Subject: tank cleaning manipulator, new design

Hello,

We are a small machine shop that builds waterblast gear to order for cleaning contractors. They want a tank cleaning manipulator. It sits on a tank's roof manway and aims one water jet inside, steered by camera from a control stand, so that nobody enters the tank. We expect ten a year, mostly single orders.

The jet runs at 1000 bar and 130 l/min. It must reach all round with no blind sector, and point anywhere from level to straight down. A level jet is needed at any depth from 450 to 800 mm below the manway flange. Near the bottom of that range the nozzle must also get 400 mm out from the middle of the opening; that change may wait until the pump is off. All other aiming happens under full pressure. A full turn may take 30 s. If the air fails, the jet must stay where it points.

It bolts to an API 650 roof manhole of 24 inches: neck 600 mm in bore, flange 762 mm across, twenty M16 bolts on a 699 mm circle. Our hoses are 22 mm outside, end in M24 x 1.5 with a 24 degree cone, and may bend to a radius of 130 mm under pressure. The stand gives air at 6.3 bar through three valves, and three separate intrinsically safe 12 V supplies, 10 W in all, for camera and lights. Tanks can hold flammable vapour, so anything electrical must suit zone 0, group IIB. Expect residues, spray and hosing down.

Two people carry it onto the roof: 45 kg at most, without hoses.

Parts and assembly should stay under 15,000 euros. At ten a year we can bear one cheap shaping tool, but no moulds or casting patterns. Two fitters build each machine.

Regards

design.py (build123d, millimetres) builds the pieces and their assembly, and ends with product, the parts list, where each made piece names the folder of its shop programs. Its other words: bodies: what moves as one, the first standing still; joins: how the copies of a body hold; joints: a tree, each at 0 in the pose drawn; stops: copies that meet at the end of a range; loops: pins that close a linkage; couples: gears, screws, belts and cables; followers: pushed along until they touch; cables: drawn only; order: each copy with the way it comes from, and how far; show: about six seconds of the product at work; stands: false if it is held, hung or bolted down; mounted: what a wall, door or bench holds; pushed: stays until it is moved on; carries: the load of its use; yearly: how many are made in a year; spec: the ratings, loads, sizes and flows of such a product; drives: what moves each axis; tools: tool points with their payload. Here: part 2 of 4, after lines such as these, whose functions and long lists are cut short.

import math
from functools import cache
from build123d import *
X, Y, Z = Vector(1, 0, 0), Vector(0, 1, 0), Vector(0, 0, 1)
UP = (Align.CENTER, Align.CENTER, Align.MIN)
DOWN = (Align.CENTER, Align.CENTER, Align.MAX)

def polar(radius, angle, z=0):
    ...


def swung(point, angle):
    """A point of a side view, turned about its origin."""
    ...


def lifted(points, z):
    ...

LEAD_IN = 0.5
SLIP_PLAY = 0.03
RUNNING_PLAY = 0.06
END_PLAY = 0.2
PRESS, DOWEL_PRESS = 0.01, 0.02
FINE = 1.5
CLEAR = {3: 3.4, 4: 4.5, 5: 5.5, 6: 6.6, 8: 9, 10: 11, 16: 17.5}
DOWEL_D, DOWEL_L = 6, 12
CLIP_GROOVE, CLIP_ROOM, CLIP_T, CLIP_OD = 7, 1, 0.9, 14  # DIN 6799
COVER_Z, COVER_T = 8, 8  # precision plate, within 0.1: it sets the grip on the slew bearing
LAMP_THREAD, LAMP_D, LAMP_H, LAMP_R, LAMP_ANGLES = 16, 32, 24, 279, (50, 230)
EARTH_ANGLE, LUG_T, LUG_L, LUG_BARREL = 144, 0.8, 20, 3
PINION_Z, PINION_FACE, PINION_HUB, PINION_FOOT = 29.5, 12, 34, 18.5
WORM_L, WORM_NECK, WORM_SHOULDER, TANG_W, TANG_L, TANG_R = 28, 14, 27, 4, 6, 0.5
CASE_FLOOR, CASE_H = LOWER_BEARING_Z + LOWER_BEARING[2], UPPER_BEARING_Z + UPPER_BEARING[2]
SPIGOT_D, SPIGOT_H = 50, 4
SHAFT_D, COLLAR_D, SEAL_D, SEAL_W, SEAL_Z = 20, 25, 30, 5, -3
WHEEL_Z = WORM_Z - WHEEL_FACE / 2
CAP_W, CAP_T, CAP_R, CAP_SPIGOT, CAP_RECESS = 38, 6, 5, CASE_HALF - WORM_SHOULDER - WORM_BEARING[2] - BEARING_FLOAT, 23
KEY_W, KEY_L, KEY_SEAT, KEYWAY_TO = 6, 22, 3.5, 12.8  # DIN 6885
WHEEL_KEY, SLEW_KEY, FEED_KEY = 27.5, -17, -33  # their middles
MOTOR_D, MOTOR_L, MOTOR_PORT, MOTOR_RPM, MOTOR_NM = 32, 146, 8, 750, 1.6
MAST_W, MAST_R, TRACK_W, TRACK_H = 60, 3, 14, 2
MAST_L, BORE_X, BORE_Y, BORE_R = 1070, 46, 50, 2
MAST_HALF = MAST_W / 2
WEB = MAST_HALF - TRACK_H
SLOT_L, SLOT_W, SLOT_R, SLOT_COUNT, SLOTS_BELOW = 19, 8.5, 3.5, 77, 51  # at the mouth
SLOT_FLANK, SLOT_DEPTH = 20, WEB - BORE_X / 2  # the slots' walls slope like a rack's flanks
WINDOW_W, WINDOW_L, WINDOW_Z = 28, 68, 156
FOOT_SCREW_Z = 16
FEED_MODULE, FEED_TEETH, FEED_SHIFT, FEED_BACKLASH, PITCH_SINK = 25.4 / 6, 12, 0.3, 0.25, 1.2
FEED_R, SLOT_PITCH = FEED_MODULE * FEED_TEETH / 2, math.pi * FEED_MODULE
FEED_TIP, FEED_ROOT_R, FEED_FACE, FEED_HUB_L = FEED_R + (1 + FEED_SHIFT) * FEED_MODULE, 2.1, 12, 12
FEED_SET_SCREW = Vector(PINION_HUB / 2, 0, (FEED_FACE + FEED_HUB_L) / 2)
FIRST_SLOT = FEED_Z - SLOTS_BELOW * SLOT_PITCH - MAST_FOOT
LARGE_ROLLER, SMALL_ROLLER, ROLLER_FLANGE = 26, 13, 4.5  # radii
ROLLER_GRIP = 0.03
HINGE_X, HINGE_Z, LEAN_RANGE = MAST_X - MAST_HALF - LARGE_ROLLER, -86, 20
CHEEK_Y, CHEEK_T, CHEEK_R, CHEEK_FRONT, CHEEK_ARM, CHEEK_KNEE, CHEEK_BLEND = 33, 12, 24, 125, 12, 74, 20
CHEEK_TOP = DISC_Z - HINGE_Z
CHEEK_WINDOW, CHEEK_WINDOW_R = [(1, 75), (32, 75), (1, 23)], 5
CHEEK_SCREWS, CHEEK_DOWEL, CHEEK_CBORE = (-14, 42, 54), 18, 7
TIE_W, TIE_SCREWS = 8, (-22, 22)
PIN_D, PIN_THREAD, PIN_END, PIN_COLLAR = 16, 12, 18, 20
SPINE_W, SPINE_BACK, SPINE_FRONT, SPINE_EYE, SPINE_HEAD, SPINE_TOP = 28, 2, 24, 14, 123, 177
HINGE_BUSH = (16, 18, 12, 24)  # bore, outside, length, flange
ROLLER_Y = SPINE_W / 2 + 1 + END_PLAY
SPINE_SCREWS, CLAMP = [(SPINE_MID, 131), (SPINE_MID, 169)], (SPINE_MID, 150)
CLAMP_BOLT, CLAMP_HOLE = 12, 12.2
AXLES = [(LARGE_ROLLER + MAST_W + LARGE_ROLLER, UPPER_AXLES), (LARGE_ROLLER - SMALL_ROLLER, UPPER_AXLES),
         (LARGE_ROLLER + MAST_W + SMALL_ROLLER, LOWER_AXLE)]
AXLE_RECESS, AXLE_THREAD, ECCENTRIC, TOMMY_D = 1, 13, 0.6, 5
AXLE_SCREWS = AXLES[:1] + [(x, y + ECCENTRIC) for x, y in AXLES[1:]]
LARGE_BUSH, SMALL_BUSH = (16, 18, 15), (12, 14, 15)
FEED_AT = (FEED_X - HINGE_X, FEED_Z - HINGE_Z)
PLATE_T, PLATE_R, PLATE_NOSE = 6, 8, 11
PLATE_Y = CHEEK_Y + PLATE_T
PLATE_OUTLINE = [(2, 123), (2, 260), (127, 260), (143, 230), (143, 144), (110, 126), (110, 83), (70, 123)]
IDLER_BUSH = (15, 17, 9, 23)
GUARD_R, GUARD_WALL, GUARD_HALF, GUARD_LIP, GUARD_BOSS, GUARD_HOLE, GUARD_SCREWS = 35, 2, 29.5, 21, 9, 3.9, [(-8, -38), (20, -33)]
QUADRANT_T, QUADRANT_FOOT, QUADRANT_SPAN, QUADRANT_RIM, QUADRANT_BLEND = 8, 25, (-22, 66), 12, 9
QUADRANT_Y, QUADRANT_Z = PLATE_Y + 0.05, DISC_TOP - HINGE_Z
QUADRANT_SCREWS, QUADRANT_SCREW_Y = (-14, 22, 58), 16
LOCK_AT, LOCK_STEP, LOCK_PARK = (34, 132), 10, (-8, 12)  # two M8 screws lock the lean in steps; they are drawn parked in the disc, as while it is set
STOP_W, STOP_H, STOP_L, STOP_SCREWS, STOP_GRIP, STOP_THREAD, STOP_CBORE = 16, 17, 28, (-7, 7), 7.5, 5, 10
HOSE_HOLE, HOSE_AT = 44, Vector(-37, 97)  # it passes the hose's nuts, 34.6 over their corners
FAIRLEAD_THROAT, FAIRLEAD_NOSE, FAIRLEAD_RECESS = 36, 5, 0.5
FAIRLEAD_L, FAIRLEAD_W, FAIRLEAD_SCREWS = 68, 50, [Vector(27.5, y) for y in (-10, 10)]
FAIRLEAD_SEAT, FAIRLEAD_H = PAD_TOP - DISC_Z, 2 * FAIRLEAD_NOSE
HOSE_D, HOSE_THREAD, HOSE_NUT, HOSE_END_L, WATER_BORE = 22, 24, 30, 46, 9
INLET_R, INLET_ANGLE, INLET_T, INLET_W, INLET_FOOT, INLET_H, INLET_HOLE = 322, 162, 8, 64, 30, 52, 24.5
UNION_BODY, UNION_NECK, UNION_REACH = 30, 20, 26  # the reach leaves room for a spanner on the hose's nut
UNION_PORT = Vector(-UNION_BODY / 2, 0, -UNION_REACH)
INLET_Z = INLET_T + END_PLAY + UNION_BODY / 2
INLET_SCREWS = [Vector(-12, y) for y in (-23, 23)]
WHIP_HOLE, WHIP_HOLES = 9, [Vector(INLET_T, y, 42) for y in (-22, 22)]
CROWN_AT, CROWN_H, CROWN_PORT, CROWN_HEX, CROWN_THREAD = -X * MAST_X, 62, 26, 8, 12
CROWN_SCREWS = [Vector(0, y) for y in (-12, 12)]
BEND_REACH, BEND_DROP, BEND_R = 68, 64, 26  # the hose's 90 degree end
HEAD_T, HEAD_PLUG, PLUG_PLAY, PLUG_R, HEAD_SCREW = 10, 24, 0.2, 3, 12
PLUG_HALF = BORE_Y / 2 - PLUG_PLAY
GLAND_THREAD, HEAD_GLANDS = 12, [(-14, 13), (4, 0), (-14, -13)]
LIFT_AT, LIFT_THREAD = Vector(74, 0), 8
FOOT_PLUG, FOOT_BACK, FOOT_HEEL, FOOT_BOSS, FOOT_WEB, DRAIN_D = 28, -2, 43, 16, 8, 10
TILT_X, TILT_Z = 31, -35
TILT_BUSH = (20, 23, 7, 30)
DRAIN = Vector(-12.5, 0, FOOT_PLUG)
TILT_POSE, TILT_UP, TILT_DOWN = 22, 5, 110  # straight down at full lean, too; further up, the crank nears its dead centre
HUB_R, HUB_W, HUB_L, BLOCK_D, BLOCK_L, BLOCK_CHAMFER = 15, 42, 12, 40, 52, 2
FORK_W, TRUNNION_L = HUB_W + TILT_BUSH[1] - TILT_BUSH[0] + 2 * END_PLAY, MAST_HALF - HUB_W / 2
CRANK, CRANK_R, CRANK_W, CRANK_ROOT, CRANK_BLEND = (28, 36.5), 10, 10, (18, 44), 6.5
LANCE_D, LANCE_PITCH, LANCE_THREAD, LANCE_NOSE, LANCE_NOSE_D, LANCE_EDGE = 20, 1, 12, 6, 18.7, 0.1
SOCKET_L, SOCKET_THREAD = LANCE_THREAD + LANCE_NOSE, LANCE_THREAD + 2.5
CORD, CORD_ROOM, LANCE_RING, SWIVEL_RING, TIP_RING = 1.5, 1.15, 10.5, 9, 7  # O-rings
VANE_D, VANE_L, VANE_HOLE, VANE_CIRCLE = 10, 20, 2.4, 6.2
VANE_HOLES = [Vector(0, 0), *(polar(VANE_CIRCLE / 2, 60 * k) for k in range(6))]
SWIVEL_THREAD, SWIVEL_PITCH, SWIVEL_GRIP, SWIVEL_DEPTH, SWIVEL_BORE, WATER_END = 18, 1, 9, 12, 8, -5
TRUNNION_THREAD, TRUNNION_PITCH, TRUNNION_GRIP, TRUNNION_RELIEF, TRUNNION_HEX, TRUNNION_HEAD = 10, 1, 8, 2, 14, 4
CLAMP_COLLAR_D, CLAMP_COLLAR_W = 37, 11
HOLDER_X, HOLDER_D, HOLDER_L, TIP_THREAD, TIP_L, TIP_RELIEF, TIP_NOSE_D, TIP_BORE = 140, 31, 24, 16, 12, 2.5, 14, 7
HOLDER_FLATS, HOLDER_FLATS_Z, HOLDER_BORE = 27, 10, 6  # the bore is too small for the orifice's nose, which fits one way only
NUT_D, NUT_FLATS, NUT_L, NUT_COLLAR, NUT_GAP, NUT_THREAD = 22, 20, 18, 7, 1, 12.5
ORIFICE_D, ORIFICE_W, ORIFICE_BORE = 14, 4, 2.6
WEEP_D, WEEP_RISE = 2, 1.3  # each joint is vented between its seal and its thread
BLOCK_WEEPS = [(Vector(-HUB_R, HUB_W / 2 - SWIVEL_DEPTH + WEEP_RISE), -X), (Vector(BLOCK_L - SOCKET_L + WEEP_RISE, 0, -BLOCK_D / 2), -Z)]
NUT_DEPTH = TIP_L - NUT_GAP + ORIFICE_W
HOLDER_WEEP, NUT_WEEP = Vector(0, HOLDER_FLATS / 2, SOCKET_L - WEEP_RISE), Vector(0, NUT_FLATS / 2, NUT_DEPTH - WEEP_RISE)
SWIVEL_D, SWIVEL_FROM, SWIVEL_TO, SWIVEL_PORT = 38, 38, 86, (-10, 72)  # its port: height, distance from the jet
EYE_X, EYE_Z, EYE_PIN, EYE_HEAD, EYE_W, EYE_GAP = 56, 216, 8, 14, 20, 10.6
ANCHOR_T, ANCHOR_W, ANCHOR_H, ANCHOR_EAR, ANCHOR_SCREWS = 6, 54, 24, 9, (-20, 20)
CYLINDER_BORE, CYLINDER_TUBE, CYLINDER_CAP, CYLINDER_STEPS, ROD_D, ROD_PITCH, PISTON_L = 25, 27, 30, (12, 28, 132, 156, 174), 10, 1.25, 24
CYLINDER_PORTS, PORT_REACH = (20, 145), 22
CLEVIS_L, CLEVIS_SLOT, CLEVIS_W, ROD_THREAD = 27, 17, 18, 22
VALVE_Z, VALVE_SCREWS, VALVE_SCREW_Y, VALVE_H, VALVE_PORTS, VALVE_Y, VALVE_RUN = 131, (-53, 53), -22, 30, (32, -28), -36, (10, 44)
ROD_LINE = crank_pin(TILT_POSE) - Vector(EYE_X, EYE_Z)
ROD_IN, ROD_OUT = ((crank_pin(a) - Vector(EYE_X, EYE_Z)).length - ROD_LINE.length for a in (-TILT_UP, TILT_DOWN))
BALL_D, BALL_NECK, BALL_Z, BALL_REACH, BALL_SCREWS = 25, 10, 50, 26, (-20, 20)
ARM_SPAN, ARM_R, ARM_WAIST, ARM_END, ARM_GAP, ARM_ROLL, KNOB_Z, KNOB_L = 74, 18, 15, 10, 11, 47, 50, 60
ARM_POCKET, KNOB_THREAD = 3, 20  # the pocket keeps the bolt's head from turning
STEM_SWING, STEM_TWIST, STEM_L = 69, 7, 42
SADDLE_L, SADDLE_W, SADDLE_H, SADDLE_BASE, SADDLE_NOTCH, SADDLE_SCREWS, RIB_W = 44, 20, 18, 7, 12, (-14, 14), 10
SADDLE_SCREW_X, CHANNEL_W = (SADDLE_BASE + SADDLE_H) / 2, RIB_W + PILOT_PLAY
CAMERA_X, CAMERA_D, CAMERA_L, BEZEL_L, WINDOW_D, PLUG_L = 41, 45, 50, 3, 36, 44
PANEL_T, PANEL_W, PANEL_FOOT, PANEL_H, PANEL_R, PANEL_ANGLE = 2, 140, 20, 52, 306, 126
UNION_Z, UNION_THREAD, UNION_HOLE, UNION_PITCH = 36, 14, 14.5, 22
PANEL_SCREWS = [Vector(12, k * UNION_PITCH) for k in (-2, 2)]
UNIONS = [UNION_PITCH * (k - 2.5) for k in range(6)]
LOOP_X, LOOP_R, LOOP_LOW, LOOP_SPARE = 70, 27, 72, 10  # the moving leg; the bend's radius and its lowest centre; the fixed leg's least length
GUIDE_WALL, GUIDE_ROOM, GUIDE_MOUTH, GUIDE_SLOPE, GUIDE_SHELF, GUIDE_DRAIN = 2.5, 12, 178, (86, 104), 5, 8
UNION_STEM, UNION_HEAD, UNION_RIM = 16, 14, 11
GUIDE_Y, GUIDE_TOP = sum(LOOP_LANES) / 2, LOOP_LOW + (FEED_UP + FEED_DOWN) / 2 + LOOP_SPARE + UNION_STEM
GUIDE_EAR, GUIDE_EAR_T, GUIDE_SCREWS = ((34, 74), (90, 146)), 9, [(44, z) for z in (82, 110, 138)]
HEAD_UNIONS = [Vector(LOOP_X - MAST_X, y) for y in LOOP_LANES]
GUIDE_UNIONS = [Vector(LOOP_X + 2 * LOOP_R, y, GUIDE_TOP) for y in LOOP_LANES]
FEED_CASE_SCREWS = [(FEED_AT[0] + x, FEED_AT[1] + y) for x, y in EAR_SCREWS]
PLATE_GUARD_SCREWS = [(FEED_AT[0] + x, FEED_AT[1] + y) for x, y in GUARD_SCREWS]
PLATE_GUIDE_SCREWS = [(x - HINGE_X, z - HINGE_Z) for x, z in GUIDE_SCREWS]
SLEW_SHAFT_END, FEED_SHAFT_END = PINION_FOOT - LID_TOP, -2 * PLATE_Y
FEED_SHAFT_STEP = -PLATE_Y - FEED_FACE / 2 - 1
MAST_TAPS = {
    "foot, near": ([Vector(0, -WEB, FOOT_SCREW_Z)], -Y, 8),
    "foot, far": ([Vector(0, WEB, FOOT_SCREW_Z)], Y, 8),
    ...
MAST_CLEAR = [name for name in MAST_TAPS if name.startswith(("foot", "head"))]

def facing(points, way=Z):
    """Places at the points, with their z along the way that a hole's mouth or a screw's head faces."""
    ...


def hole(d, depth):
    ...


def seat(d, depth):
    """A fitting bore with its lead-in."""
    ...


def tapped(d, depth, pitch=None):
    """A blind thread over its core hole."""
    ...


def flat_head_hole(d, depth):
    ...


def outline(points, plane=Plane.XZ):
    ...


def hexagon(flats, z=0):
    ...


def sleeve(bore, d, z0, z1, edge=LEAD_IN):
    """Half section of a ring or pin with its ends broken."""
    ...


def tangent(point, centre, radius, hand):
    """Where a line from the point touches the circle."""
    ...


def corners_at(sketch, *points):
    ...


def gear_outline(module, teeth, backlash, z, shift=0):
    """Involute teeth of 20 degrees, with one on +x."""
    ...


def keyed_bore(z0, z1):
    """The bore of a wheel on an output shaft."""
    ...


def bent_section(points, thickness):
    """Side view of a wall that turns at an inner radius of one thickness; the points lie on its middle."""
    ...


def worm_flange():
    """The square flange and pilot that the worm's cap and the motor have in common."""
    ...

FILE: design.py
def output_shaft(end, key, journal=()):
    """The pinion slips on up to the seal. journal: the half section of a thinner end beyond it."""
    r, slip = SHAFT_D / 2, (SHAFT_D - SLIP_PLAY) / 2
    with BuildPart() as part:
        revolve(outline([*(journal or [(0, end)]), (slip - LEAD_IN, end), (slip, end + LEAD_IN), (slip, -SPIGOT_H - 1), (r, -SPIGOT_H), (r, CASE_FLOOR),
                         (COLLAR_D / 2, CASE_FLOOR), (COLLAR_D / 2, WHEEL_Z), (r, WHEEL_Z), (r, CASE_H - LEAD_IN), (r - LEAD_IN, CASE_H), (0, CASE_H)]), Axis.Z)
        with BuildSketch(Plane.YZ.offset(r - KEY_SEAT)):
            with Locations((0, WHEEL_KEY), (0, key)):
                SlotOverall(KEY_L, KEY_W, rotation=90)
        extrude(amount=KEY_SEAT, mode=Mode.SUBTRACT)
    return part.part


def make_slew_shaft():
    return output_shaft(SLEW_SHAFT_END, SLEW_KEY)


def make_feed_shaft():
    r, end = IDLER_BUSH[0] / 2, FEED_SHAFT_END
    return output_shaft(FEED_SHAFT_STEP, FEED_KEY, [(0, end), (r - LEAD_IN, end), (r, end + LEAD_IN), (r, FEED_SHAFT_STEP)])


def make_air_motor():
    """Vane motor with its planetary stage, two push-in ports and a silencer. A spring puts its brake on, and air at either port lifts it."""
    with BuildPart() as part:
        add(worm_flange())
        revolve(sleeve(0, MOTOR_D, CAP_T - 1, 48, 1), Axis.Z)
        revolve(sleeve(0, MOTOR_D, 47, 76, 1), Axis.Z)
        revolve(sleeve(0, MOTOR_D, 75, MOTOR_L - 14, 1), Axis.Z)
        with Locations(*((x, 4, MOTOR_L) for x in (-MOTOR_PORT, MOTOR_PORT))):
            Cylinder(6.5, 15, align=DOWN)
            hole(8.1, 12)
        with Locations((0, -9, MOTOR_L - 15)):
            Cone(5, 3.5, 13, align=UP)
        with Locations((0, 0, 56)):
            hole(24, 46)
            hole(10.1, 60)
    return part.part


def make_motor_rotor():
    with BuildPart() as part:
        revolve(outline([(0, -CAP_SPIGOT), (5, -CAP_SPIGOT), (5, 10.1), (11.9, 10.1), (11.9, 55.9), (0, 55.9)]), Axis.Z)
        with Locations((0, 0, -CAP_SPIGOT)):
            Box(9, TANG_W - 0.05, TANG_L - 0.5, align=DOWN)
    return part.part


# ---------------------------------------------------------------- bracket and carriage

def make_cheek():
    knee = (CHEEK_KNEE, CHEEK_TOP - CHEEK_ARM)
    with BuildPart() as part:
        with BuildSketch() as side:
            Polygon((-CHEEK_R, 0), tangent(knee, (0, 0), CHEEK_R, -1), knee, (CHEEK_FRONT, knee[1]), (CHEEK_FRONT, CHEEK_TOP), (-CHEEK_R, CHEEK_TOP), align=None)
            Circle(CHEEK_R)
            fillet(corners_at(side, knee), CHEEK_BLEND)
            add(offset(outline(CHEEK_WINDOW, Plane.XY), CHEEK_WINDOW_R, mode=Mode.PRIVATE), mode=Mode.SUBTRACT)
        extrude(amount=CHEEK_T / 2, both=True)
        for way in (Z, -Z):
            with Locations(*facing([way * CHEEK_T / 2], way)):
                seat(PIN_D, CHEEK_T)
        with Locations(*facing([(x, CHEEK_TOP) for x in CHEEK_SCREWS], Y)):
            tapped(6, 15.5)
        with Locations(*facing([(CHEEK_DOWEL, CHEEK_TOP)], Y)):
            seat(DOWEL_D - DOWEL_PRESS, DOWEL_L / 2 + 1)
    return part.part


def make_tie_bar():
    with BuildPart() as part:
        Box(TIE_W, 2 * CHEEK_Y - END_PLAY, TIE_W, align=DOWN)
        with Locations(*((0, y) for y in TIE_SCREWS)):
            hole(4, TIE_W)
    return part.part


def make_hinge_pin():
    r, shoulder = (PIN_D - RUNNING_PLAY) / 2, CHEEK_Y + CHEEK_T
    thread, end = PIN_THREAD / 2, shoulder + PIN_END
    half = [(r, shoulder - LEAD_IN), (r - LEAD_IN, shoulder), (thread, shoulder), (thread, end - 1.2), (thread - 1.2, end), (0, end)]
    with BuildPart() as part:
        revolve(outline([(x, -z) for x, z in half[::-1]] + half), Axis.Z)
    return part.part


def axle_section(bush, end):
    r, collar = (bush[0] - RUNNING_PLAY) / 2, ROLLER_Y - END_PLAY
    half = [(PIN_COLLAR / 2, collar), (r, collar), (r, end - LEAD_IN), (r - LEAD_IN, end), (0, end)]
    return outline([(x, -z) for x, z in half[::-1]] + half)


def make_axle():
    end = CHEEK_Y + AXLE_RECESS
    with BuildPart() as part:
        revolve(axle_section(LARGE_BUSH, end), Axis.Z)
        for way in (Z, -Z):
            with Locations(*facing([way * end], way)):
                tapped(6, AXLE_THREAD)
    return part.part


def make_eccentric_axle(holes=True):
    """A tommy bar turns it about its two screws, which sets the small rollers against the mast; the screws then clamp it."""
    with BuildPart() as part:
        revolve(axle_section(SMALL_BUSH, CHEEK_Y), Axis.Z)
        if holes:
            for way in (Z, -Z):
                with Locations(*facing([way * CHEEK_Y + Y * ECCENTRIC], way)):
                    tapped(6, AXLE_THREAD)
            with Locations(*facing([Y * PIN_COLLAR / 2], Y)):
                hole(TOMMY_D, PIN_COLLAR)
    return part.part


def roller(tread, bush):
    """Runs on one corner track of the mast; its flange guides the side. z counts from the mast's middle."""
    bore, flange, inner, outer = bush[1] / 2, tread + ROLLER_FLANGE, MAST_HALF + END_PLAY, CHEEK_Y - END_PLAY
    tread += ROLLER_GRIP
    with BuildPart() as part:
        revolve(outline([(bore, ROLLER_Y + LEAD_IN), (bore + LEAD_IN, ROLLER_Y), (tread - LEAD_IN, ROLLER_Y), (tread, ROLLER_Y + LEAD_IN), (tread, inner),
                         (flange - LEAD_IN, inner), (flange, inner + LEAD_IN), (flange, outer - LEAD_IN), (flange - LEAD_IN, outer),
                         (bore + LEAD_IN, outer), (bore, outer - LEAD_IN)]), Axis.Z)
    return part.part


def make_large_roller():
    return roller(LARGE_ROLLER, LARGE_BUSH)


def make_small_roller():
    return roller(SMALL_ROLLER, SMALL_BUSH)


def make_spine():
    """Ties the carriage to the hinge pin, behind the mast."""
    neck = (SPINE_BACK, 2.5 * SPINE_EYE)
    with BuildPart() as part:
        with BuildSketch() as side:
            Polygon((0, -SPINE_EYE), (SPINE_FRONT, -SPINE_EYE), (SPINE_FRONT, SPINE_TOP), (SPINE_BACK, SPINE_TOP), neck, tangent(neck, (0, 0), SPINE_EYE, 1), align=None)
            Circle(SPINE_EYE)
            fillet(corners_at(side, neck), CHEEK_BLEND)
            fillet(corners_at(side, (SPINE_BACK, SPINE_TOP)), PLATE_R)
        extrude(amount=CHEEK_Y, both=True)
        for way in (Z, -Z):
            with BuildSketch(Plane.XY.offset(way.Z * SPINE_W / 2)):
                with Locations((0, SPINE_HEAD)):
                    Rectangle(4 * SPINE_FRONT, SPINE_TOP, align=(Align.CENTER, Align.MAX))
            extrude(amount=way.Z * CHEEK_Y, mode=Mode.SUBTRACT)
            with Locations(*facing([way * SPINE_W / 2], way)):
                seat(HINGE_BUSH[1], SPINE_W)
            with Locations(*facing(lifted(SPINE_SCREWS, way.Z * CHEEK_Y), way)):
                tapped(6, 16)
        with Locations((*CLAMP, CHEEK_Y)):
            hole(CLAMP_HOLE, 2 * CHEEK_Y)
    return part.part


def plate_shape():
    with BuildSketch() as sketch:
        Polygon(*PLATE_OUTLINE[::-1], align=None)
        fillet(corners_at(sketch, *PLATE_OUTLINE[:-2], PLATE_OUTLINE[-1]), PLATE_R)
        fillet(corners_at(sketch, PLATE_OUTLINE[-2]), PLATE_NOSE)
    return sketch.sketch


def side_plate(side):
    """side 1 carries the gearbox, side -1 the shaft's far bush. The inner face is z = 0."""
    out = Z * side
    with BuildPart() as part:
        extrude(plate_shape(), side * PLATE_T)
        with Locations(*facing(lifted(AXLE_SCREWS + SPINE_SCREWS, side * PLATE_T), out)):
            flat_head_hole(6, PLATE_T)
        with Locations(*facing(AXLES[:1], -out)):
            hole(PIN_D, AXLE_RECESS)
        with Locations(*facing([CLAMP], -out)):
            hole(CLAMP_HOLE, PLATE_T)
        with Locations(*facing([LOCK_AT], -out)):
            hole(8, PLATE_T)
        with Locations(*facing(lifted([FEED_AT], side * PLATE_T), out)):
            seat(SPIGOT_D if side > 0 else IDLER_BUSH[1], PLATE_T)
        if side > 0:
            with Locations(*facing(FEED_CASE_SCREWS, -out)):
                hole(5, PLATE_T)
        else:
            with Locations(*facing(PLATE_GUARD_SCREWS, -out)):
                hole(GUARD_HOLE, PLATE_T)
            with Locations(*facing(PLATE_GUIDE_SCREWS, -out)):
                hole(5, PLATE_T)
    return part.part


def make_drive_plate():
    return side_plate(1)


def make_idler_plate():
    return side_plate(-1)


def make_pinion_guard():
    """A hood between the plates that keeps fingers out of the feed pinion. Origin on the shaft."""
    with BuildPart() as part:
        with BuildSketch():
            for radius, mode in ((GUARD_R, Mode.ADD), (GUARD_R - GUARD_WALL, Mode.SUBTRACT)):
                with Locations((-GUARD_R, 0)):
                    SlotCenterToCenter(2 * GUARD_R, 2 * radius, mode=mode)
            split(bisect_by=Plane.YZ.offset(-GUARD_LIP))
        extrude(amount=GUARD_HALF, both=True)
        with Locations(*lifted(GUARD_SCREWS, -CHEEK_Y)):
            Cylinder(GUARD_BOSS / 2, 16, align=UP)
        with Locations(*facing(lifted(GUARD_SCREWS, -CHEEK_Y), -Z)):
            hole(2.6, 13)
    return part.part


def make_tube_guide():
    """A trough in front of the carriage, in which the feed motor's tubes roll clear of mast and rollers. Its shelf holds their fixed ends.
    Origin on the slew axis, at the deck."""
    middle, room, half = LOOP_X + LOOP_R, LOOP_R + GUIDE_ROOM, PLATE_Y - GUIDE_Y
    outer, side = room + GUIDE_WALL, Plane.XZ.offset(-GUIDE_Y)
    (ear_x0, ear_z0), (ear_x1, ear_z1) = GUIDE_EAR
    with BuildPart() as part:
        with BuildSketch(side) as flank:
            Polygon((middle - outer, LOOP_LOW), (middle + outer, LOOP_LOW), (middle + outer, GUIDE_TOP), (GUIDE_SLOPE[1], GUIDE_TOP),
                    (GUIDE_SLOPE[0], GUIDE_MOUTH), (middle - outer, GUIDE_MOUTH), align=None)
            with Locations((middle, LOOP_LOW)):
                Circle(outer)
            fillet(corners_at(flank, (GUIDE_SLOPE[0], GUIDE_MOUTH)), CHEEK_BLEND)
        extrude(amount=half + GUIDE_WALL, both=True)
        with BuildSketch(side):
            with Locations((middle, LOOP_LOW)):
                Circle(room)
                Rectangle(2 * room, GUIDE_TOP - GUIDE_SHELF - LOOP_LOW, align=(Align.CENTER, Align.MIN))
        extrude(amount=half, both=True, mode=Mode.SUBTRACT)
        with BuildSketch(Plane.XZ.offset(-PLATE_Y)):
            with Locations(((ear_x0 + ear_x1) / 2, (ear_z0 + ear_z1) / 2)):
                RectangleRounded(ear_x1 - ear_x0, ear_z1 - ear_z0, PLATE_R)
        extrude(amount=-GUIDE_EAR_T)
        with Locations(*facing([(x, PLATE_Y + GUIDE_EAR_T, z) for x, z in GUIDE_SCREWS], Y)):
            hole(CLEAR[5], GUIDE_EAR_T)
        with Locations(*GUIDE_UNIONS):
            hole(UNION_HOLE, GUIDE_SHELF)
        with Locations((middle, GUIDE_Y, LOOP_LOW)):
            hole(GUIDE_DRAIN, outer)
    return part.part


def quadrant(side):
    """An angle whose slot takes the clamp bolt; the slot's ends stop the lean. The inner face is z = 0."""
    arc = Edge.make_three_point_arc(*(swung(CLAMP, LEAN_RANGE * k / 2) for k in range(3)))
    upright, leaning = (tuple(swung(CLAMP, a))[:2] for a in (0, LEAN_RANGE))
    rear, front = (QUADRANT_SPAN[0], QUADRANT_Z + QUADRANT_T), (QUADRANT_SPAN[1], QUADRANT_Z + QUADRANT_T)
    with BuildPart() as part:
        with BuildSketch() as shape:
            Polygon((rear[0], QUADRANT_Z), (front[0], QUADRANT_Z), front, tangent(front, upright, QUADRANT_RIM, 1), upright, leaning,
                    tangent(rear, leaning, QUADRANT_RIM, -1), rear, align=None)
            SlotArc(arc, 2 * QUADRANT_RIM)
            fillet(corners_at(shape, rear), QUADRANT_BLEND)
            SlotArc(arc, CLAMP_HOLE, mode=Mode.SUBTRACT)
            with Locations(*(swung(LOCK_AT, a) for a in range(0, LEAN_RANGE + 1, LOCK_STEP))):
                Circle(CLEAR[8] / 2, mode=Mode.SUBTRACT)
        extrude(amount=side * QUADRANT_FOOT)
        with Locations((0, rear[1], side * (QUADRANT_T + QUADRANT_FOOT / 2))):
            Box(2 * CLAMP[1], CLAMP[1], QUADRANT_FOOT, align=(Align.CENTER, Align.MIN, Align.CENTER), mode=Mode.SUBTRACT)
        with Locations(*facing([(x, rear[1], side * QUADRANT_SCREW_Y) for x in QUADRANT_SCREWS], Y)):
            hole(CLEAR[6], QUADRANT_T)
    return part.part


def make_near_quadrant():
    return quadrant(1)


def make_far_quadrant():
    return quadrant(-1)


def make_feed_pinion(teeth=True):
    with BuildPart() as part:
        if teeth:
            with BuildSketch() as rim:
                add(gear_outline(FEED_MODULE, FEED_TEETH, FEED_BACKLASH, 0, FEED_SHIFT))
                fillet(rim.vertices().group_by(SortBy.DISTANCE, tol_digits=2)[0], FEED_ROOT_R)
            extrude(amount=FEED_FACE / 2, both=True)
        else:
            Cylinder(FEED_TIP, FEED_FACE)
        revolve(sleeve(0, PINION_HUB, 0, FEED_FACE / 2 + FEED_HUB_L), Axis.Z)
        keyed_bore(-FEED_FACE / 2, FEED_FACE / 2 + FEED_HUB_L)
        with Locations(*facing([FEED_SET_SCREW], X)):
            hole(5, (PINION_HUB - SHAFT_D) / 2)
    return part.part


# ---------------------------------------------------------------- mast

def mast_section():
    with BuildSketch() as sketch:
        RectangleRounded(MAST_W, MAST_W, MAST_R)
        with PolarLocations(MAST_HALF, 4):
            RectangleRounded(2 * TRACK_H, MAST_W - 2 * TRACK_W, 1, mode=Mode.SUBTRACT)
        RectangleRounded(BORE_X, BORE_Y, BORE_R, mode=Mode.SUBTRACT)
    return sketch.sketch


def make_mast():
    with BuildPart() as part:
        extrude(mast_section(), MAST_L)
        with BuildSketch(Plane.YZ.offset(WEB), mode=Mode.PRIVATE) as mouth:
            RectangleRounded(SLOT_L, SLOT_W, SLOT_R)
        slot = extrude(mouth.sketch, -SLOT_DEPTH, taper=SLOT_FLANK, mode=Mode.PRIVATE)
        with Locations(*(Z * (FIRST_SLOT + k * SLOT_PITCH) for k in range(SLOT_COUNT))):
            add(slot, mode=Mode.SUBTRACT)
        with BuildSketch(Plane.XZ.offset(MAST_HALF)):
            with Locations((0, WINDOW_Z)):
                SlotOverall(WINDOW_L, WINDOW_W, rotation=90)
        extrude(amount=BORE_Y / 2 - MAST_HALF, mode=Mode.SUBTRACT)
        for name, (points, way, d) in MAST_TAPS.items():
            with Locations(*facing(points, way)):
                hole(CLEAR[d] if name in MAST_CLEAR else d, 10)
    return part.part


def plug_section():
    with BuildSketch() as sketch:
        RectangleRounded(BORE_X - 2 * PLUG_PLAY, BORE_Y - 2 * PLUG_PLAY, PLUG_R)
    return sketch.sketch


def make_mast_cap():
    """Its nose carries the slew's water swivel, the lifting eye and the two unions of the feed motor's air."""
    back, front = [(-MAST_HALF, s * MAST_HALF) for s in (-1, 1)], (MAST_HALF, -MAST_HALF)
    with BuildPart() as part:
        with BuildSketch() as plate:
            near, far = (tuple(p + X * UNION_RIM)[:2] for p in HEAD_UNIONS)
            Polygon(back[0], front, tangent(front, HEAD_UNIONS[0], UNION_RIM, 1), near, far, tangent(back[1], HEAD_UNIONS[1], UNION_RIM, -1), back[1], align=None)
            with Locations(*HEAD_UNIONS):
                Circle(UNION_RIM)
            fillet(corners_at(plate, *back, front), MAST_R)
        extrude(amount=HEAD_T)
        extrude(plug_section(), -HEAD_PLUG)
        chamfer(part.edges().group_by(Axis.Z)[0], LEAD_IN)
        with Locations(*lifted(HEAD_GLANDS, HEAD_T)):
            hole(GLAND_THREAD, HEAD_T + 1)
            hole(GLAND_THREAD - FINE, HEAD_T + HEAD_PLUG)
        with Locations(LIFT_AT + Z * HEAD_T):
            hole(LIFT_THREAD, HEAD_T)
        with Locations(*lifted(HEAD_UNIONS, HEAD_T)):
            hole(UNION_HOLE, HEAD_T)
        with Locations(*lifted([CROWN_AT + p for p in CROWN_SCREWS], HEAD_T)):
            hole(CLEAR[6], HEAD_T)
        for way in (Y, -Y):
            with Locations(*facing([way * PLUG_HALF - Z * HEAD_SCREW], way)):
                tapped(6, 10)
    return part.part


def make_lifting_eye():
    """DIN 580."""
    with BuildPart() as part:
        Cone(10, 6, 8, align=UP)
        with Locations((0, 0, 18)):
            Torus(14, 4, rotation=(90, 0, 0))
        revolve(shank(LIFT_THREAD, 13), Axis.Z)
    return part.part


def make_stop_block():
    with BuildPart() as part:
        with BuildSketch():
            RectangleRounded(STOP_L, STOP_W, 1)
        extrude(amount=STOP_H)
        with Locations(*((x, 0, STOP_H) for x in STOP_SCREWS)):
            hole(CLEAR[STOP_THREAD], STOP_H)
            hole(STOP_CBORE, STOP_H - STOP_GRIP)
    return part.part


def make_foot():
    pivot, heel, toe = (TILT_X, TILT_Z), (FOOT_BACK, -FOOT_HEEL), (MAST_HALF, 0)
    with BuildPart() as part:
        with BuildSketch(Plane.XZ):
            Polygon((FOOT_BACK, 0), heel, tangent(heel, pivot, FOOT_BOSS, 1), tangent(toe, pivot, FOOT_BOSS, -1), toe, align=None)
            with Locations(pivot):
                Circle(FOOT_BOSS)
        extrude(amount=MAST_HALF, both=True)
        extrude(plug_section(), FOOT_PLUG)
        chamfer(part.edges().group_by(Axis.Z)[-1], 2 * LEAD_IN)
        with Locations((0, 0, -FOOT_WEB)):
            Box(2 * MAST_W, FORK_W, MAST_W, align=DOWN, mode=Mode.SUBTRACT)
        # The nose that stops the tilt's way up has the slope of the crank's back as it lands
        up = math.radians(TILT_UP)
        nose = [(TILT_X + (CRANK_ROOT[0] - (z - TILT_Z) * math.sin(up)) / math.cos(up), z) for z in (-FOOT_WEB, 0)]
        extrude(outline([(0, -FOOT_WEB), *nose, (0, 0)]), CRANK_W / 2, both=True)
        with Locations(DRAIN):
            hole(DRAIN_D, FOOT_PLUG)
        for way in (Y, -Y):
            with Locations(*facing([way * MAST_HALF + Vector(TILT_X, 0, TILT_Z)], way)):
                seat(TILT_BUSH[1], MAST_HALF)
            with Locations(*facing([way * PLUG_HALF + Z * FOOT_SCREW_Z], way)):
                tapped(8, 15)
    return part.part


def make_cylinder_bracket():
    """Origin on the mast's face, with z toward the cylinder's eye and x along the mast."""
    eye = EYE_X - MAST_HALF
    with BuildPart() as part:
        with BuildSketch():
            RectangleRounded(ANCHOR_H, ANCHOR_W, MAST_R)
        extrude(amount=ANCHOR_T)
        with BuildSketch(Plane.XZ):
            Polygon((-ANCHOR_EAR, 0), (ANCHOR_EAR, 0), (ANCHOR_EAR, eye), (-ANCHOR_EAR, eye), align=None)
            with Locations((0, eye)):
                Circle(ANCHOR_EAR)
        extrude(amount=EYE_W / 2, both=True)
        with Locations((0, 0, ANCHOR_T)):
            Box(ANCHOR_H, EYE_GAP, MAST_W, align=UP, mode=Mode.SUBTRACT)
        with Locations(*facing([(0, -EYE_W / 2, eye)], -Y)):
            seat(EYE_PIN, EYE_W)
        with Locations(*((0, y, ANCHOR_T) for y in ANCHOR_SCREWS)):
            hole(CLEAR[6], ANCHOR_T)
    return part.part


def make_rod_clevis():
    """Origin on its pin; the rod comes from -z."""
    with BuildPart() as part:
        with BuildSketch(Plane.XZ):
            Rectangle(CLEVIS_W, CLEVIS_L, align=(Align.CENTER, Align.MAX))
            Circle(CLEVIS_W / 2)
        extrude(amount=EYE_W / 2, both=True)
        with Locations((0, 0, -CLEVIS_SLOT)):
            Box(EYE_W, EYE_GAP, CLEVIS_L, align=UP, mode=Mode.SUBTRACT)
        with Locations(*facing([(0, -EYE_W / 2, 0)], -Y)):
            seat(EYE_PIN, EYE_W)
        with Locations((0, 0, -CLEVIS_SLOT)):
            hole(ROD_D, CLEVIS_L - CLEVIS_SLOT)
    return part.part


def make_clevis_pin():
    r, head, groove = (EYE_PIN - RUNNING_PLAY) / 2, -EYE_W / 2, EYE_W / 2 + 0.1
    with BuildPart() as part:
        revolve(outline([(0, head - 3), (EYE_HEAD / 2 - 1, head - 3), (EYE_HEAD / 2, head - 2), (EYE_HEAD / 2, head), (r, head),
                         (r, groove), (CLIP_GROOVE / 2, groove), (CLIP_GROOVE / 2, groove + CLIP_ROOM), (r, groove + CLIP_ROOM),
                         (r, groove + 2.5), (r - LEAD_IN, groove + 3), (0, groove + 3)]), Axis.Z)
    return part.part


def make_cylinder():
    rear, tube, front, nose, end = CYLINDER_STEPS
    with BuildPart() as part:
        revolve(sleeve(0, CYLINDER_CAP, rear, tube, 1), Axis.Z)
        revolve(sleeve(0, CYLINDER_TUBE, rear + 1, nose - 1), Axis.Z)
        revolve(sleeve(0, CYLINDER_CAP, front, nose, 1), Axis.Z)
        revolve(sleeve(0, 22, front, end, 1.5), Axis.Z)
        with BuildSketch(Plane.XZ):
            Rectangle(2 * ANCHOR_EAR, rear + 1, align=(Align.CENTER, Align.MIN))
            Circle(ANCHOR_EAR)
            Circle(EYE_PIN / 2, mode=Mode.SUBTRACT)
        extrude(amount=CRANK_W / 2, both=True)
        with Locations((0, 0, tube)):
            Cylinder(CYLINDER_BORE / 2, PISTON_L + ROD_OUT - ROD_IN, align=UP, mode=Mode.SUBTRACT)
            Cylinder(ROD_D / 2 + 0.03, end, align=UP, mode=Mode.SUBTRACT)
        with Locations(*facing([(0, CYLINDER_CAP / 2, z) for z in CYLINDER_PORTS], Y)):
            hole(5, 6)
    return part.part


def make_piston_rod():
    piston = CYLINDER_STEPS[1] - ROD_IN
    with BuildPart() as part:
        revolve(sleeve(0, CYLINDER_BORE - RUNNING_PLAY, piston, piston + PISTON_L), Axis.Z)
        revolve(sleeve(0, ROD_D, piston + 1, ROD_LINE.length - CLEVIS_SLOT), Axis.Z)
    return part.part


def make_air_elbow():
    """Its thread points to -z, its tube to +x."""
    rise = PORT_REACH - CYLINDER_CAP / 2
    with BuildPart() as part:
        Cylinder(2.5, 4, align=DOWN)
        Cylinder(4.5, rise + 4, align=UP)
        with Locations(*facing([(16, 0, rise)], X)):
            Cylinder(5.2, 16, align=DOWN)
            hole(6.1, 10)
    return part.part

def make_lock_valve():
    """Two pilot-operated check valves with throttles, which hold both sides of the piston. Origin on the mast's face."""
    column = (VALVE_H - 5, VALVE_SCREW_Y - 5)
    with BuildPart() as part:
        with Locations(*((0, VALVE_SCREW_Y - 1, z) for z in VALVE_SCREWS)):
            Box(VALVE_H, 12, 12, align=(Align.MIN, Align.CENTER, Align.CENTER))
        with Locations(column):
            Cylinder(7, VALVE_SCREWS[1] - VALVE_SCREWS[0] - 10)
        for z in VALVE_PORTS:
            with BuildSketch(Plane.XY.offset(z)):
                with Locations(column):
                    RegularPolygon(8.5, 6, major_radius=False)
            extrude(amount=13, both=True)
            with Locations(*facing([(VALVE_RUN[1], VALVE_Y, z)], X)):
                Cylinder(6.5, VALVE_RUN[1] - VALVE_RUN[0], align=DOWN)
        with Locations((*column, sum(VALVE_PORTS) / 2 - 4)):
            Cylinder(9.5, 18)
        with Locations(*facing([(VALVE_H, VALVE_SCREW_Y, z) for z in VALVE_SCREWS], X)):
            hole(CLEAR[4], VALVE_H)
    return part.part


def make_valve_collet():
    with BuildPart() as part:
        revolve(sleeve(6.1, 10, 0, 8), Axis.Z)
    return part.part


# ---------------------------------------------------------------- nozzle

def block_front():
    """The round nose with the crank's web on it."""
    with BuildSketch(Plane.YZ.offset(HUB_L)) as sketch:
        Circle(BLOCK_D / 2)
        Rectangle(CRANK_W, CRANK[1] + 2 * CRANK_R, align=(Align.CENTER, Align.MIN))
        fillet(corners_at(sketch, (-CRANK_W / 2, BLOCK_D / 2), (CRANK_W / 2, BLOCK_D / 2)), CRANK_BLEND)
    return sketch.sketch


def block_side():
    over = BLOCK_D / 2 + 0.5
    rear, front, chin = (CRANK_ROOT[0], over), (CRANK_ROOT[1], over), (HUB_L, -over)
    with BuildSketch(Plane.XZ) as sketch:
        Polygon(tangent(chin, (0, 0), HUB_R, -1), chin, (BLOCK_L + 0.5, -over), (BLOCK_L + 0.5, over), front, tangent(front, CRANK, CRANK_R, 1),
                tangent(rear, CRANK, CRANK_R, -1), rear, tangent(rear, (0, 0), HUB_R, 1), align=None)
        Circle(HUB_R)
        with Locations(CRANK):
            Circle(CRANK_R)
        fillet(corners_at(sketch, rear, front), CRANK_BLEND)
    return sketch.sketch


def make_nozzle_block():
    with BuildPart() as part:
        extrude(block_front(), BLOCK_L - HUB_L, dir=X)
        with Locations((HUB_L, 0, 0)):
            Box(HUB_L + 2 * HUB_R, HUB_W, 2 * BLOCK_D, align=(Align.MAX, Align.CENTER, Align.CENTER))
        extrude(block_side(), HUB_W, both=True, mode=Mode.INTERSECT)
        revolve(outline([(BLOCK_L, BLOCK_D / 2 - BLOCK_CHAMFER), (BLOCK_L, BLOCK_D / 2 + 3), (BLOCK_L - BLOCK_CHAMFER - 3, BLOCK_D / 2 + 3)]), Axis.X, mode=Mode.SUBTRACT)
        with Locations(*facing([X * BLOCK_L], X)):
            hole(LANCE_D, SOCKET_THREAD)
            hole(LANCE_D - LANCE_PITCH, SOCKET_L)
            hole(VANE_D, SOCKET_L + VANE_L)
            hole(WATER_BORE, BLOCK_L - WATER_END)
        with Locations(*facing([Y * HUB_W / 2], Y)):
            hole(SWIVEL_THREAD, SWIVEL_GRIP + 1.5 * SWIVEL_PITCH)
            hole(SWIVEL_THREAD - SWIVEL_PITCH, SWIVEL_DEPTH)
            hole(SWIVEL_BORE, HUB_W / 2)
        with Locations(*facing([-Y * HUB_W / 2], -Y)):
            tapped(TRUNNION_THREAD, TRUNNION_GRIP + 1.5, TRUNNION_PITCH)
        with Locations(*facing([(CRANK[0], CRANK_W / 2, CRANK[1])], Y)):
            hole(EYE_PIN + END_PLAY, CRANK_W)
        for point, way in BLOCK_WEEPS:
            with Locations(*facing([point], way)):
                hole(WEEP_D, HUB_R)
    return part.part


def make_trunnion_pin():
    r, journal, thread = (TILT_BUSH[0] - RUNNING_PLAY) / 2, TRUNNION_L, TRUNNION_THREAD / 2
    with BuildPart() as part:
        revolve(outline([(0, -TRUNNION_GRIP), (thread - 0.7, -TRUNNION_GRIP), (thread, 0.7 - TRUNNION_GRIP), (thread, -TRUNNION_RELIEF), (thread - 0.8, -TRUNNION_RELIEF), (thread - 0.8, 0),
                         (r - LEAD_IN, 0), (r, LEAD_IN), (r, journal), (0, journal)]), Axis.Z)
        extrude(hexagon(TRUNNION_HEX, journal), TRUNNION_HEAD)
    return part.part


def make_straightener():
    with BuildPart() as part:
        revolve(sleeve(0, VANE_D - END_PLAY, 0, VANE_L + CORD_ROOM - END_PLAY, 0.1), Axis.Z)
        with Locations(*lifted(VANE_HOLES, VANE_L + CORD_ROOM)):
            hole(VANE_HOLE, 2 * VANE_L)
    return part.part


LANCE_L = HOLDER_X - BLOCK_L + 2 * SOCKET_L


def make_lance():
    r, nose, recess, end = LANCE_D / 2, LANCE_NOSE_D / 2, LANCE_RING / 2 + CORD, LANCE_L / 2
    half = [(r, end - LANCE_NOSE - 1), (nose, end - LANCE_NOSE), (nose, end - LANCE_EDGE), (nose - LANCE_EDGE, end),
            (recess, end), (recess, end - CORD_ROOM), (WATER_BORE / 2, end - CORD_ROOM)]
    with BuildPart() as part:
        revolve(outline([(x, -z) for x, z in half[::-1]] + half), Axis.Z)
    return part.part


def make_nozzle_holder(flats=True):
    """A spanner on its flats pulls up both of the lance's joints, to 50 Nm."""
    r, thread, nose, recess, end = HOLDER_D / 2, TIP_THREAD / 2, TIP_NOSE_D / 2, TIP_RING / 2 + CORD, HOLDER_L + TIP_L
    with BuildPart() as part:
        revolve(outline([(0, 0), (r - LEAD_IN, 0), (r, LEAD_IN), (r, HOLDER_L - 1.5), (r - 1.5, HOLDER_L), (thread - 1.1, HOLDER_L), (thread - 1.1, HOLDER_L + TIP_RELIEF),
                         (thread, HOLDER_L + TIP_RELIEF), (thread, end - 1), (nose, end), (recess, end), (recess, end - CORD_ROOM), (0, end - CORD_ROOM)]), Axis.Z)
        with Locations(*facing([(0, 0, 0)], -Z)):
            hole(LANCE_D, SOCKET_THREAD)
            hole(LANCE_D - LANCE_PITCH, SOCKET_L)
            hole(HOLDER_BORE, end)
        if flats:
            with Locations(*((0, s * (HOLDER_FLATS + HOLDER_D) / 2, HOLDER_FLATS_Z) for s in (-1, 1))):
                Box(HOLDER_D, HOLDER_D, HOLDER_L, align=UP, mode=Mode.SUBTRACT)
            with Locations(*facing([HOLDER_WEEP], Y)):
                hole(WEEP_D, HOLDER_FLATS / 2)
    return part.part


def make_nozzle_nut():
    with BuildPart() as part:
        revolve(sleeve(0, NUT_D, 0, NUT_L, 1), Axis.Z)
        with BuildSketch(Plane.XY.offset(NUT_COLLAR)):
            Circle(NUT_D)
            add(hexagon(NUT_FLATS), mode=Mode.SUBTRACT)
        extrude(amount=NUT_L, mode=Mode.SUBTRACT)
        with Locations(*facing([(0, 0, 0)], -Z)):
            hole(TIP_THREAD, NUT_THREAD)
            hole(TIP_THREAD - FINE, NUT_DEPTH)
            hole(TIP_BORE, NUT_L)
        with Locations(*facing([NUT_WEEP], Y)):
            hole(WEEP_D, NUT_FLATS / 2)
    return part.part


def make_orifice():
    with BuildPart() as part:
        revolve(outline([(HOLDER_BORE / 2, 0), (ORIFICE_D / 2, 0), (ORIFICE_D / 2, ORIFICE_W), (TIP_BORE / 2 - 0.1, ORIFICE_W), (TIP_BORE / 2 - 0.1, ORIFICE_W + 2.5),
                         (ORIFICE_BORE / 2, ORIFICE_W + 2.5), (ORIFICE_BORE / 2, ORIFICE_W - 1)]), Axis.Z)
    return part.part


COLLAR_SCREW = (-(LANCE_D + CLAMP_COLLAR_D) / 4, -5, CLAMP_COLLAR_W / 2)


def make_clamp_collar():
    """Sits behind the holder and, being wider, takes the knocks in a narrow opening."""
    with BuildPart() as part:
        revolve(sleeve(LANCE_D, CLAMP_COLLAR_D, 0, CLAMP_COLLAR_W, 1), Axis.Z)
        Box(CLAMP_COLLAR_D, 1.5, CLAMP_COLLAR_W, align=(Align.MAX, Align.CENTER, Align.MIN), mode=Mode.SUBTRACT)
        with Locations(*facing([COLLAR_SCREW], -Y)):
            hole(CLEAR[4], -COLLAR_SCREW[1])
            hole(4, CLAMP_COLLAR_D)
            Cylinder(4, CLAMP_COLLAR_D, align=UP, mode=Mode.SUBTRACT)
    return part.part


def make_swivel_shaft():
    """z counts from the jet. Its recessed nose seats on the port's floor, and its shoulder stays clear. The seal stack and thrust bearing are inside the unit."""
    floor, hub, r, nose = HUB_W / 2 - SWIVEL_DEPTH, HUB_W / 2, (TILT_BUSH[0] - RUNNING_PLAY) / 2, (SWIVEL_THREAD - SWIVEL_PITCH - END_PLAY) / 2
    recess = SWIVEL_RING / 2 + CORD
    with BuildPart() as part:
        extrude(hexagon(22, MAST_HALF + 1), SWIVEL_FROM - MAST_HALF - 1.5)
        revolve(outline([(0, floor + CORD_ROOM), (recess, floor + CORD_ROOM), (recess, floor),
                         (nose, floor), (nose, hub - SWIVEL_GRIP), (SWIVEL_THREAD / 2, hub - SWIVEL_GRIP),
                         (SWIVEL_THREAD / 2, hub + END_PLAY), (r, hub + END_PLAY), (r, 46), (14, 46), (14, 52), (r, 52), (r, 62), (0, 62)]), Axis.Z)
        with Locations((0, 0, SWIVEL_TO)):
            hole(SWIVEL_BORE, SWIVEL_TO)
    return part.part


def cone_nipple():
    """Half section of an M24 x 1.5 male end with its 24 degree cone, from z = 0."""
    return [(HOSE_THREAD / 2, 0), (HOSE_THREAD / 2, 13), (HOSE_THREAD / 2 - 1, 14), (8, 14), (6.5, 7), (WATER_BORE / 2, 7)]


def make_swivel_body():
    port = Plane(origin=(-SWIVEL_D / 2, -SWIVEL_PORT[0], SWIVEL_PORT[1]), z_dir=-X)
    with BuildPart() as part:
        revolve(sleeve(0, SWIVEL_D, SWIVEL_FROM, SWIVEL_TO, 2), Axis.Z)
        with Locations(port):
            Cylinder(13, SWIVEL_D / 2 + 4, align=DOWN)
            add(revolve(outline([(WATER_BORE / 2, 0), *cone_nipple()]), Axis.Z, mode=Mode.PRIVATE))
            hole(WATER_BORE, SWIVEL_D / 2)
        revolve(outline([(0, SWIVEL_FROM), (10, SWIVEL_FROM), (10, 45.97), (14.03, 45.97), (14.03, 52.03), (10, 52.03), (10, 77), (0, 77)]), Axis.Z, mode=Mode.SUBTRACT)
    return part.part


def make_hose_end():
    """Swaged end with its nut, as it sits on a cone nipple at z = 0."""
    with BuildPart() as part:
        extrude(hexagon(HOSE_NUT, 2), 18)
        revolve(sleeve(0, 27, 19, HOSE_END_L, 1), Axis.Z)
        revolve(outline([(0, 0), *cone_nipple(), (0, 7)]), Axis.Z, mode=Mode.SUBTRACT)
        with Locations((0, 0, HOSE_END_L)):
            hole(WATER_BORE, HOSE_END_L)
            hole(HOSE_D + 0.1, 4)
    return part.part


def make_hose_bend():
    """Swaged 90 degree end, as it sits on a cone nipple at z = 0. Its hose leaves along +y."""
    with BuildPart() as part:
        with BuildLine():
            FilletPolyline(Z * 19, Z * BEND_REACH, (0, BEND_DROP - 4, BEND_REACH), radius=BEND_R)
        with BuildSketch(Plane.XY.offset(19)):
            Circle(8)
            Circle(WATER_BORE / 2, mode=Mode.SUBTRACT)
        sweep()
        extrude(hexagon(HOSE_NUT, 2), 18)
        revolve(outline([(0, 0), *cone_nipple(), (WATER_BORE / 2, 20), (0, 20)]), Axis.Z, mode=Mode.SUBTRACT)
        with Locations(*facing([(0, BEND_DROP, BEND_REACH)], Y)):
            Cylinder(13.5, 27, align=DOWN)
            hole(WATER_BORE, 27)
            hole(HOSE_D + 0.1, 4)
    return part.part


def make_slew_swivel_body():
    """Stands on two tapped holes, with its outlet toward +y. The seal stack and thrust bearing are inside the unit."""
    with BuildPart() as part:
        revolve(sleeve(0, SWIVEL_D, 0, CROWN_H, 2), Axis.Z)
        with Locations(*facing([(0, SWIVEL_D / 2, CROWN_PORT)], Y)):
            Cylinder(13, SWIVEL_D / 2, align=DOWN)
            add(revolve(outline([(WATER_BORE / 2, 0), *cone_nipple()]), Axis.Z, mode=Mode.PRIVATE))
            hole(WATER_BORE, SWIVEL_D / 2)
        revolve(outline([(0, 20), (10, 20), (10, 45.97), (14.03, 45.97), (14.03, 52.03), (10, 52.03), (10, CROWN_H), (0, CROWN_H)]), Axis.Z, mode=Mode.SUBTRACT)
        with Locations(*facing(CROWN_SCREWS, -Z)):
            hole(6, CROWN_THREAD)
    return part.part


def make_slew_swivel_shaft():
    r, top = 10 - RUNNING_PLAY / 2, CROWN_H + CROWN_HEX
    with BuildPart() as part:
        extrude(hexagon(HOSE_NUT, CROWN_H + 0.5), CROWN_HEX - 0.5)
        revolve(outline([(WATER_BORE / 2, 34), (r, 34), (r, 46), (14, 46), (14, 52), (r, 52), (r, top), *((x, top + z) for x, z in cone_nipple())]), Axis.Z)
        with Locations((0, 0, top)):
            hole(WATER_BORE, CROWN_HEX)
    return part.part


def make_inlet_union():
    """Bulkhead elbow. Its square body lies under z = 0, and its second nipple points to -x."""
    with BuildPart() as part:
        Box(UNION_BODY, UNION_BODY, UNION_REACH + UNION_BODY / 2, align=DOWN)
        revolve(outline([(WATER_BORE / 2, 0), (HOSE_THREAD / 2, 0), *((r, z + UNION_NECK) for r, z in cone_nipple()[1:])]), Axis.Z)
        hole(WATER_BORE, UNION_REACH + WATER_BORE)
        with Locations(*facing([UNION_PORT], -X)):
            add(revolve(outline([(WATER_BORE / 2, 0), *cone_nipple()]), Axis.Z, mode=Mode.PRIVATE))
            hole(WATER_BORE, UNION_BODY / 2 + WATER_BORE)
    return part.part


def make_inlet_bracket():
    """An angle whose foot keeps the elbow from turning. The two upper holes anchor the hoses' whip checks."""
    with BuildPart() as part:
        extrude(outline([(-INLET_FOOT, 0), (INLET_T, 0), (INLET_T, INLET_H), (0, INLET_H), (0, INLET_T), (-INLET_FOOT, INLET_T)]), INLET_W / 2, both=True)
        with Locations(*lifted(INLET_SCREWS, INLET_T)):
            hole(CLEAR[8], INLET_T)
        for points, d in (([(INLET_T, 0, INLET_Z)], INLET_HOLE), (WHIP_HOLES, WHIP_HOLE)):
            with Locations(*facing(points, X)):
                hole(d, INLET_T)
    return part.part


def fairlead_half():
    with BuildSketch() as sketch:
        SlotOverall(FAIRLEAD_L, FAIRLEAD_W)
        split(bisect_by=Plane.YZ.offset(END_PLAY))
    return sketch.sketch


def make_hose_fairlead(halved=True):
    """One of two like halves, which are laid round the fitted hose from above. The hose slides through at up to 44 degrees from their axis, and is free to 46.
    Origin on the disc's underside."""
    r, rim, low = (HOSE_HOLE - END_PLAY) / 2, FAIRLEAD_L / 2, FAIRLEAD_RECESS
    nose = FAIRLEAD_THROAT / 2 + FAIRLEAD_NOSE
    with BuildPart() as part:
        with BuildSketch(Plane.XZ):
            with Locations((nose, FAIRLEAD_NOSE)):
                Circle(FAIRLEAD_NOSE)
            Polygon((0, low), (r, low), (r, FAIRLEAD_SEAT), (rim, FAIRLEAD_SEAT), (rim, 2 * FAIRLEAD_H), (0, 2 * FAIRLEAD_H), align=None, mode=Mode.INTERSECT)
            Polygon((nose, FAIRLEAD_SEAT), (rim, FAIRLEAD_SEAT), (rim, FAIRLEAD_H), (nose, FAIRLEAD_H), align=None)
        revolve(axis=Axis.Z)
        if halved:
            extrude(fairlead_half(), 2 * FAIRLEAD_H, mode=Mode.INTERSECT)
            with Locations(*lifted(FAIRLEAD_SCREWS, FAIRLEAD_H)):
                hole(CLEAR[3], FAIRLEAD_H)
    return part.part


# ---------------------------------------------------------------- camera

def make_ball_base():
    with BuildPart() as part:
        with BuildSketch() as plate:
            Circle(BALL_D / 2 - 0.5)
            SlotCenterToCenter(BALL_SCREWS[1] - BALL_SCREWS[0], 15)
        extrude(amount=5)
        Cylinder(BALL_NECK / 2, BALL_REACH, align=UP)
        with Locations((0, 0, BALL_REACH)):
            Sphere(BALL_D / 2)
        with Locations(*((x, 0, 5) for x in BALL_SCREWS)):
            flat_head_hole(5, 5)
    return part.part


def make_ball_stud():
    with BuildPart() as part:
        Sphere(BALL_D / 2)
        Cylinder(BALL_NECK / 2, STEM_L, align=UP)
        revolve(sleeve(0, BALL_D, STEM_L - 17, STEM_L - 5, 1.5), Axis.Z)
        revolve(sleeve(0, 6, STEM_L - 1, STEM_L + SADDLE_BASE - 1), Axis.Z)
    return part.part


def make_arm_half():
    """One jaw of the double socket arm, waisted between its sockets. Its peg enters the other jaw."""
    middle, end = ARM_SPAN / 2, ARM_END
    with BuildPart() as part:
        with BuildSketch():
            with BuildLine():
                flank = Spline((-end, ARM_R - 6), (4, ARM_R), (middle - 16, ARM_WAIST + 1.5), (middle, ARM_WAIST),
                               (middle + 16, ARM_WAIST + 1.5), (ARM_SPAN - 4, ARM_R), (ARM_SPAN + end, ARM_R - 6))
                Polyline(flank @ 1, (ARM_SPAN + end, 0), (-end, 0), flank @ 0)
            make_face()
        revolve(axis=Axis.X, revolution_arc=180)
        split(bisect_by=Plane.XY.offset(ARM_GAP / 2))
        with Locations((middle, 0, ARM_GAP / 2)):
            Cylinder(8, ARM_R - ARM_GAP / 2, align=UP)
        with Locations((0, 0, 0), (ARM_SPAN, 0, 0)):
            Sphere(BALL_D / 2, mode=Mode.SUBTRACT)
        with Locations((middle, 0, ARM_R)):
            hole(CLEAR[6], ARM_R)
        with BuildSketch(Plane.XY.offset(ARM_R)):
            with Locations((middle, 0)):
                RegularPolygon((HEX_SIZES[6][0] + END_PLAY) / 2, 6, major_radius=False)
        extrude(amount=-ARM_POCKET, mode=Mode.SUBTRACT)
        with Locations((middle - 14, 6, ARM_GAP / 2)):
            Cylinder(2, ARM_GAP + 3, align=DOWN)
        with Locations((middle - 14, -6, ARM_GAP / 2)):
            Cylinder(2.1, 4, align=UP, mode=Mode.SUBTRACT)
    return part.part


def make_arm_knob():
    with BuildPart() as part:
        revolve(outline([(0, ARM_R), (9, ARM_R), (7, KNOB_Z), (0, KNOB_Z)]), Axis.Z)
        with BuildSketch(Plane.XZ):
            with Locations((0, KNOB_Z)):
                SlotOverall(KNOB_L, 12)
        extrude(amount=6, both=True)
        with Locations(*facing([Z * ARM_R], -Z)):
            hole(6, KNOB_THREAD)
    return part.part


def make_camera_holder():
    """A channel that takes the camera's rib. x runs from the ball's stud toward the camera."""
    with BuildPart() as part:
        Box(SADDLE_H, SADDLE_W, SADDLE_L, align=(Align.MIN, Align.CENTER, Align.CENTER))
        with Locations((SADDLE_BASE, 0, 0)):
            Box(SADDLE_H, CHANNEL_W, SADDLE_L, align=(Align.MIN, Align.CENTER, Align.CENTER), mode=Mode.SUBTRACT)
            Box(SADDLE_H, SADDLE_W, SADDLE_NOTCH, align=(Align.MIN, Align.CENTER, Align.CENTER), mode=Mode.SUBTRACT)
        with Locations(*facing([(0, 0, 0)], -X)):
            hole(6, SADDLE_BASE)
        with Locations(*facing([(SADDLE_SCREW_X, SADDLE_W / 2, z) for z in SADDLE_SCREWS], Y)):
            hole(CLEAR[5], SADDLE_W / 2)
            hole(5, SADDLE_W)
    return part.part


def make_camera():
    """It looks along -z."""
    with BuildPart() as part:
        revolve(outline([(0, BEZEL_L - CAMERA_L / 2), (CAMERA_D / 2, BEZEL_L - CAMERA_L / 2), (CAMERA_D / 2, CAMERA_L / 2 - 3), (CAMERA_D / 2 - 3, CAMERA_L / 2), (0, CAMERA_L / 2)]), Axis.Z)
        Box(CAMERA_X - SADDLE_BASE, RIB_W, CAMERA_L - 2 * BEZEL_L, align=(Align.MAX, Align.CENTER, Align.CENTER))
        with Locations(*facing([(SADDLE_SCREW_X - CAMERA_X, RIB_W / 2, z) for z in SADDLE_SCREWS], Y)):
            hole(CLEAR[5], RIB_W)
        with Locations(*facing([polar(CAMERA_D / 2, 100, 12)], polar(1, 100)), *facing([polar(CAMERA_D / 2, 135, 9)], polar(1, 135))):
            hole(5, 1.5)
        with Locations((0, 0, CAMERA_L / 2)):
            Cylinder(6, 8, align=UP)
    return part.part


def make_camera_bezel():
    with BuildPart() as part:
        revolve(outline([(WINDOW_D / 2, 0), (CAMERA_D / 2 - 1, 0), (CAMERA_D / 2, 1), (CAMERA_D / 2, BEZEL_L), (WINDOW_D / 2, BEZEL_L)]), Axis.Z)
    return part.part


def make_glass(d, thickness):
    with BuildPart() as part:
        Cylinder(d / 2, thickness, align=UP)
    return part.part


def make_camera_plug():
    """M12 cable plug."""
    with BuildPart() as part:
        revolve(outline([(6, 0), (7.5, 0), (7.5, 11), (6, 12), (7, 14), (6.5, 30), (4.5, 34), (4, PLUG_L), (2.3, PLUG_L), (2.3, PLUG_L - 5), (0, PLUG_L - 5), (0, 8), (6, 8)]), Axis.Z)
    return part.part


# ---------------------------------------------------------------- supply

def make_lamp():
    with BuildPart() as part:
        revolve(sleeve(0, LAMP_D, 0, LAMP_H, 1.5), Axis.Z)
        Cylinder(LAMP_THREAD / 2, COVER_T, align=DOWN)
        with Locations(*facing([Z * -COVER_T], -Z)):
            hole(LAMP_THREAD - 3, 3)
        with Locations(*facing([(0, LAMP_D / 2 + 10, LAMP_H / 2)], Y)):
            Cylinder(5, 12, align=DOWN)
            hole(4.1, 6)
    return part.part


def make_earth_lug():
    """Its wire leaves along +x."""
    with BuildPart() as part:
        with BuildSketch():
            Circle(WASHERS[6][1] / 2)
            Rectangle(LUG_L, 5, align=(Align.MIN, Align.CENTER))
            Circle(WASHERS[6][0] / 2, mode=Mode.SUBTRACT)
        extrude(amount=LUG_T)
        with Locations(*facing([(LUG_L, 0, LUG_BARREL)], X)):
            Cylinder(LUG_BARREL - 0.2, 9, align=DOWN)
            hole(4.1, 7)
    return part.part


def make_air_panel():
    with BuildPart() as part:
        extrude(bent_section([(PANEL_FOOT, PANEL_T / 2), (0, PANEL_T / 2), (0, PANEL_H)], PANEL_T), PANEL_W / 2, both=True)
        with Locations(*lifted(PANEL_SCREWS, PANEL_T)):
            hole(CLEAR[5], PANEL_T)
        with Locations(*facing([(PANEL_T / 2, y, UNION_Z) for y in UNIONS], X)):
            hole(UNION_HOLE, PANEL_T)
    return part.part
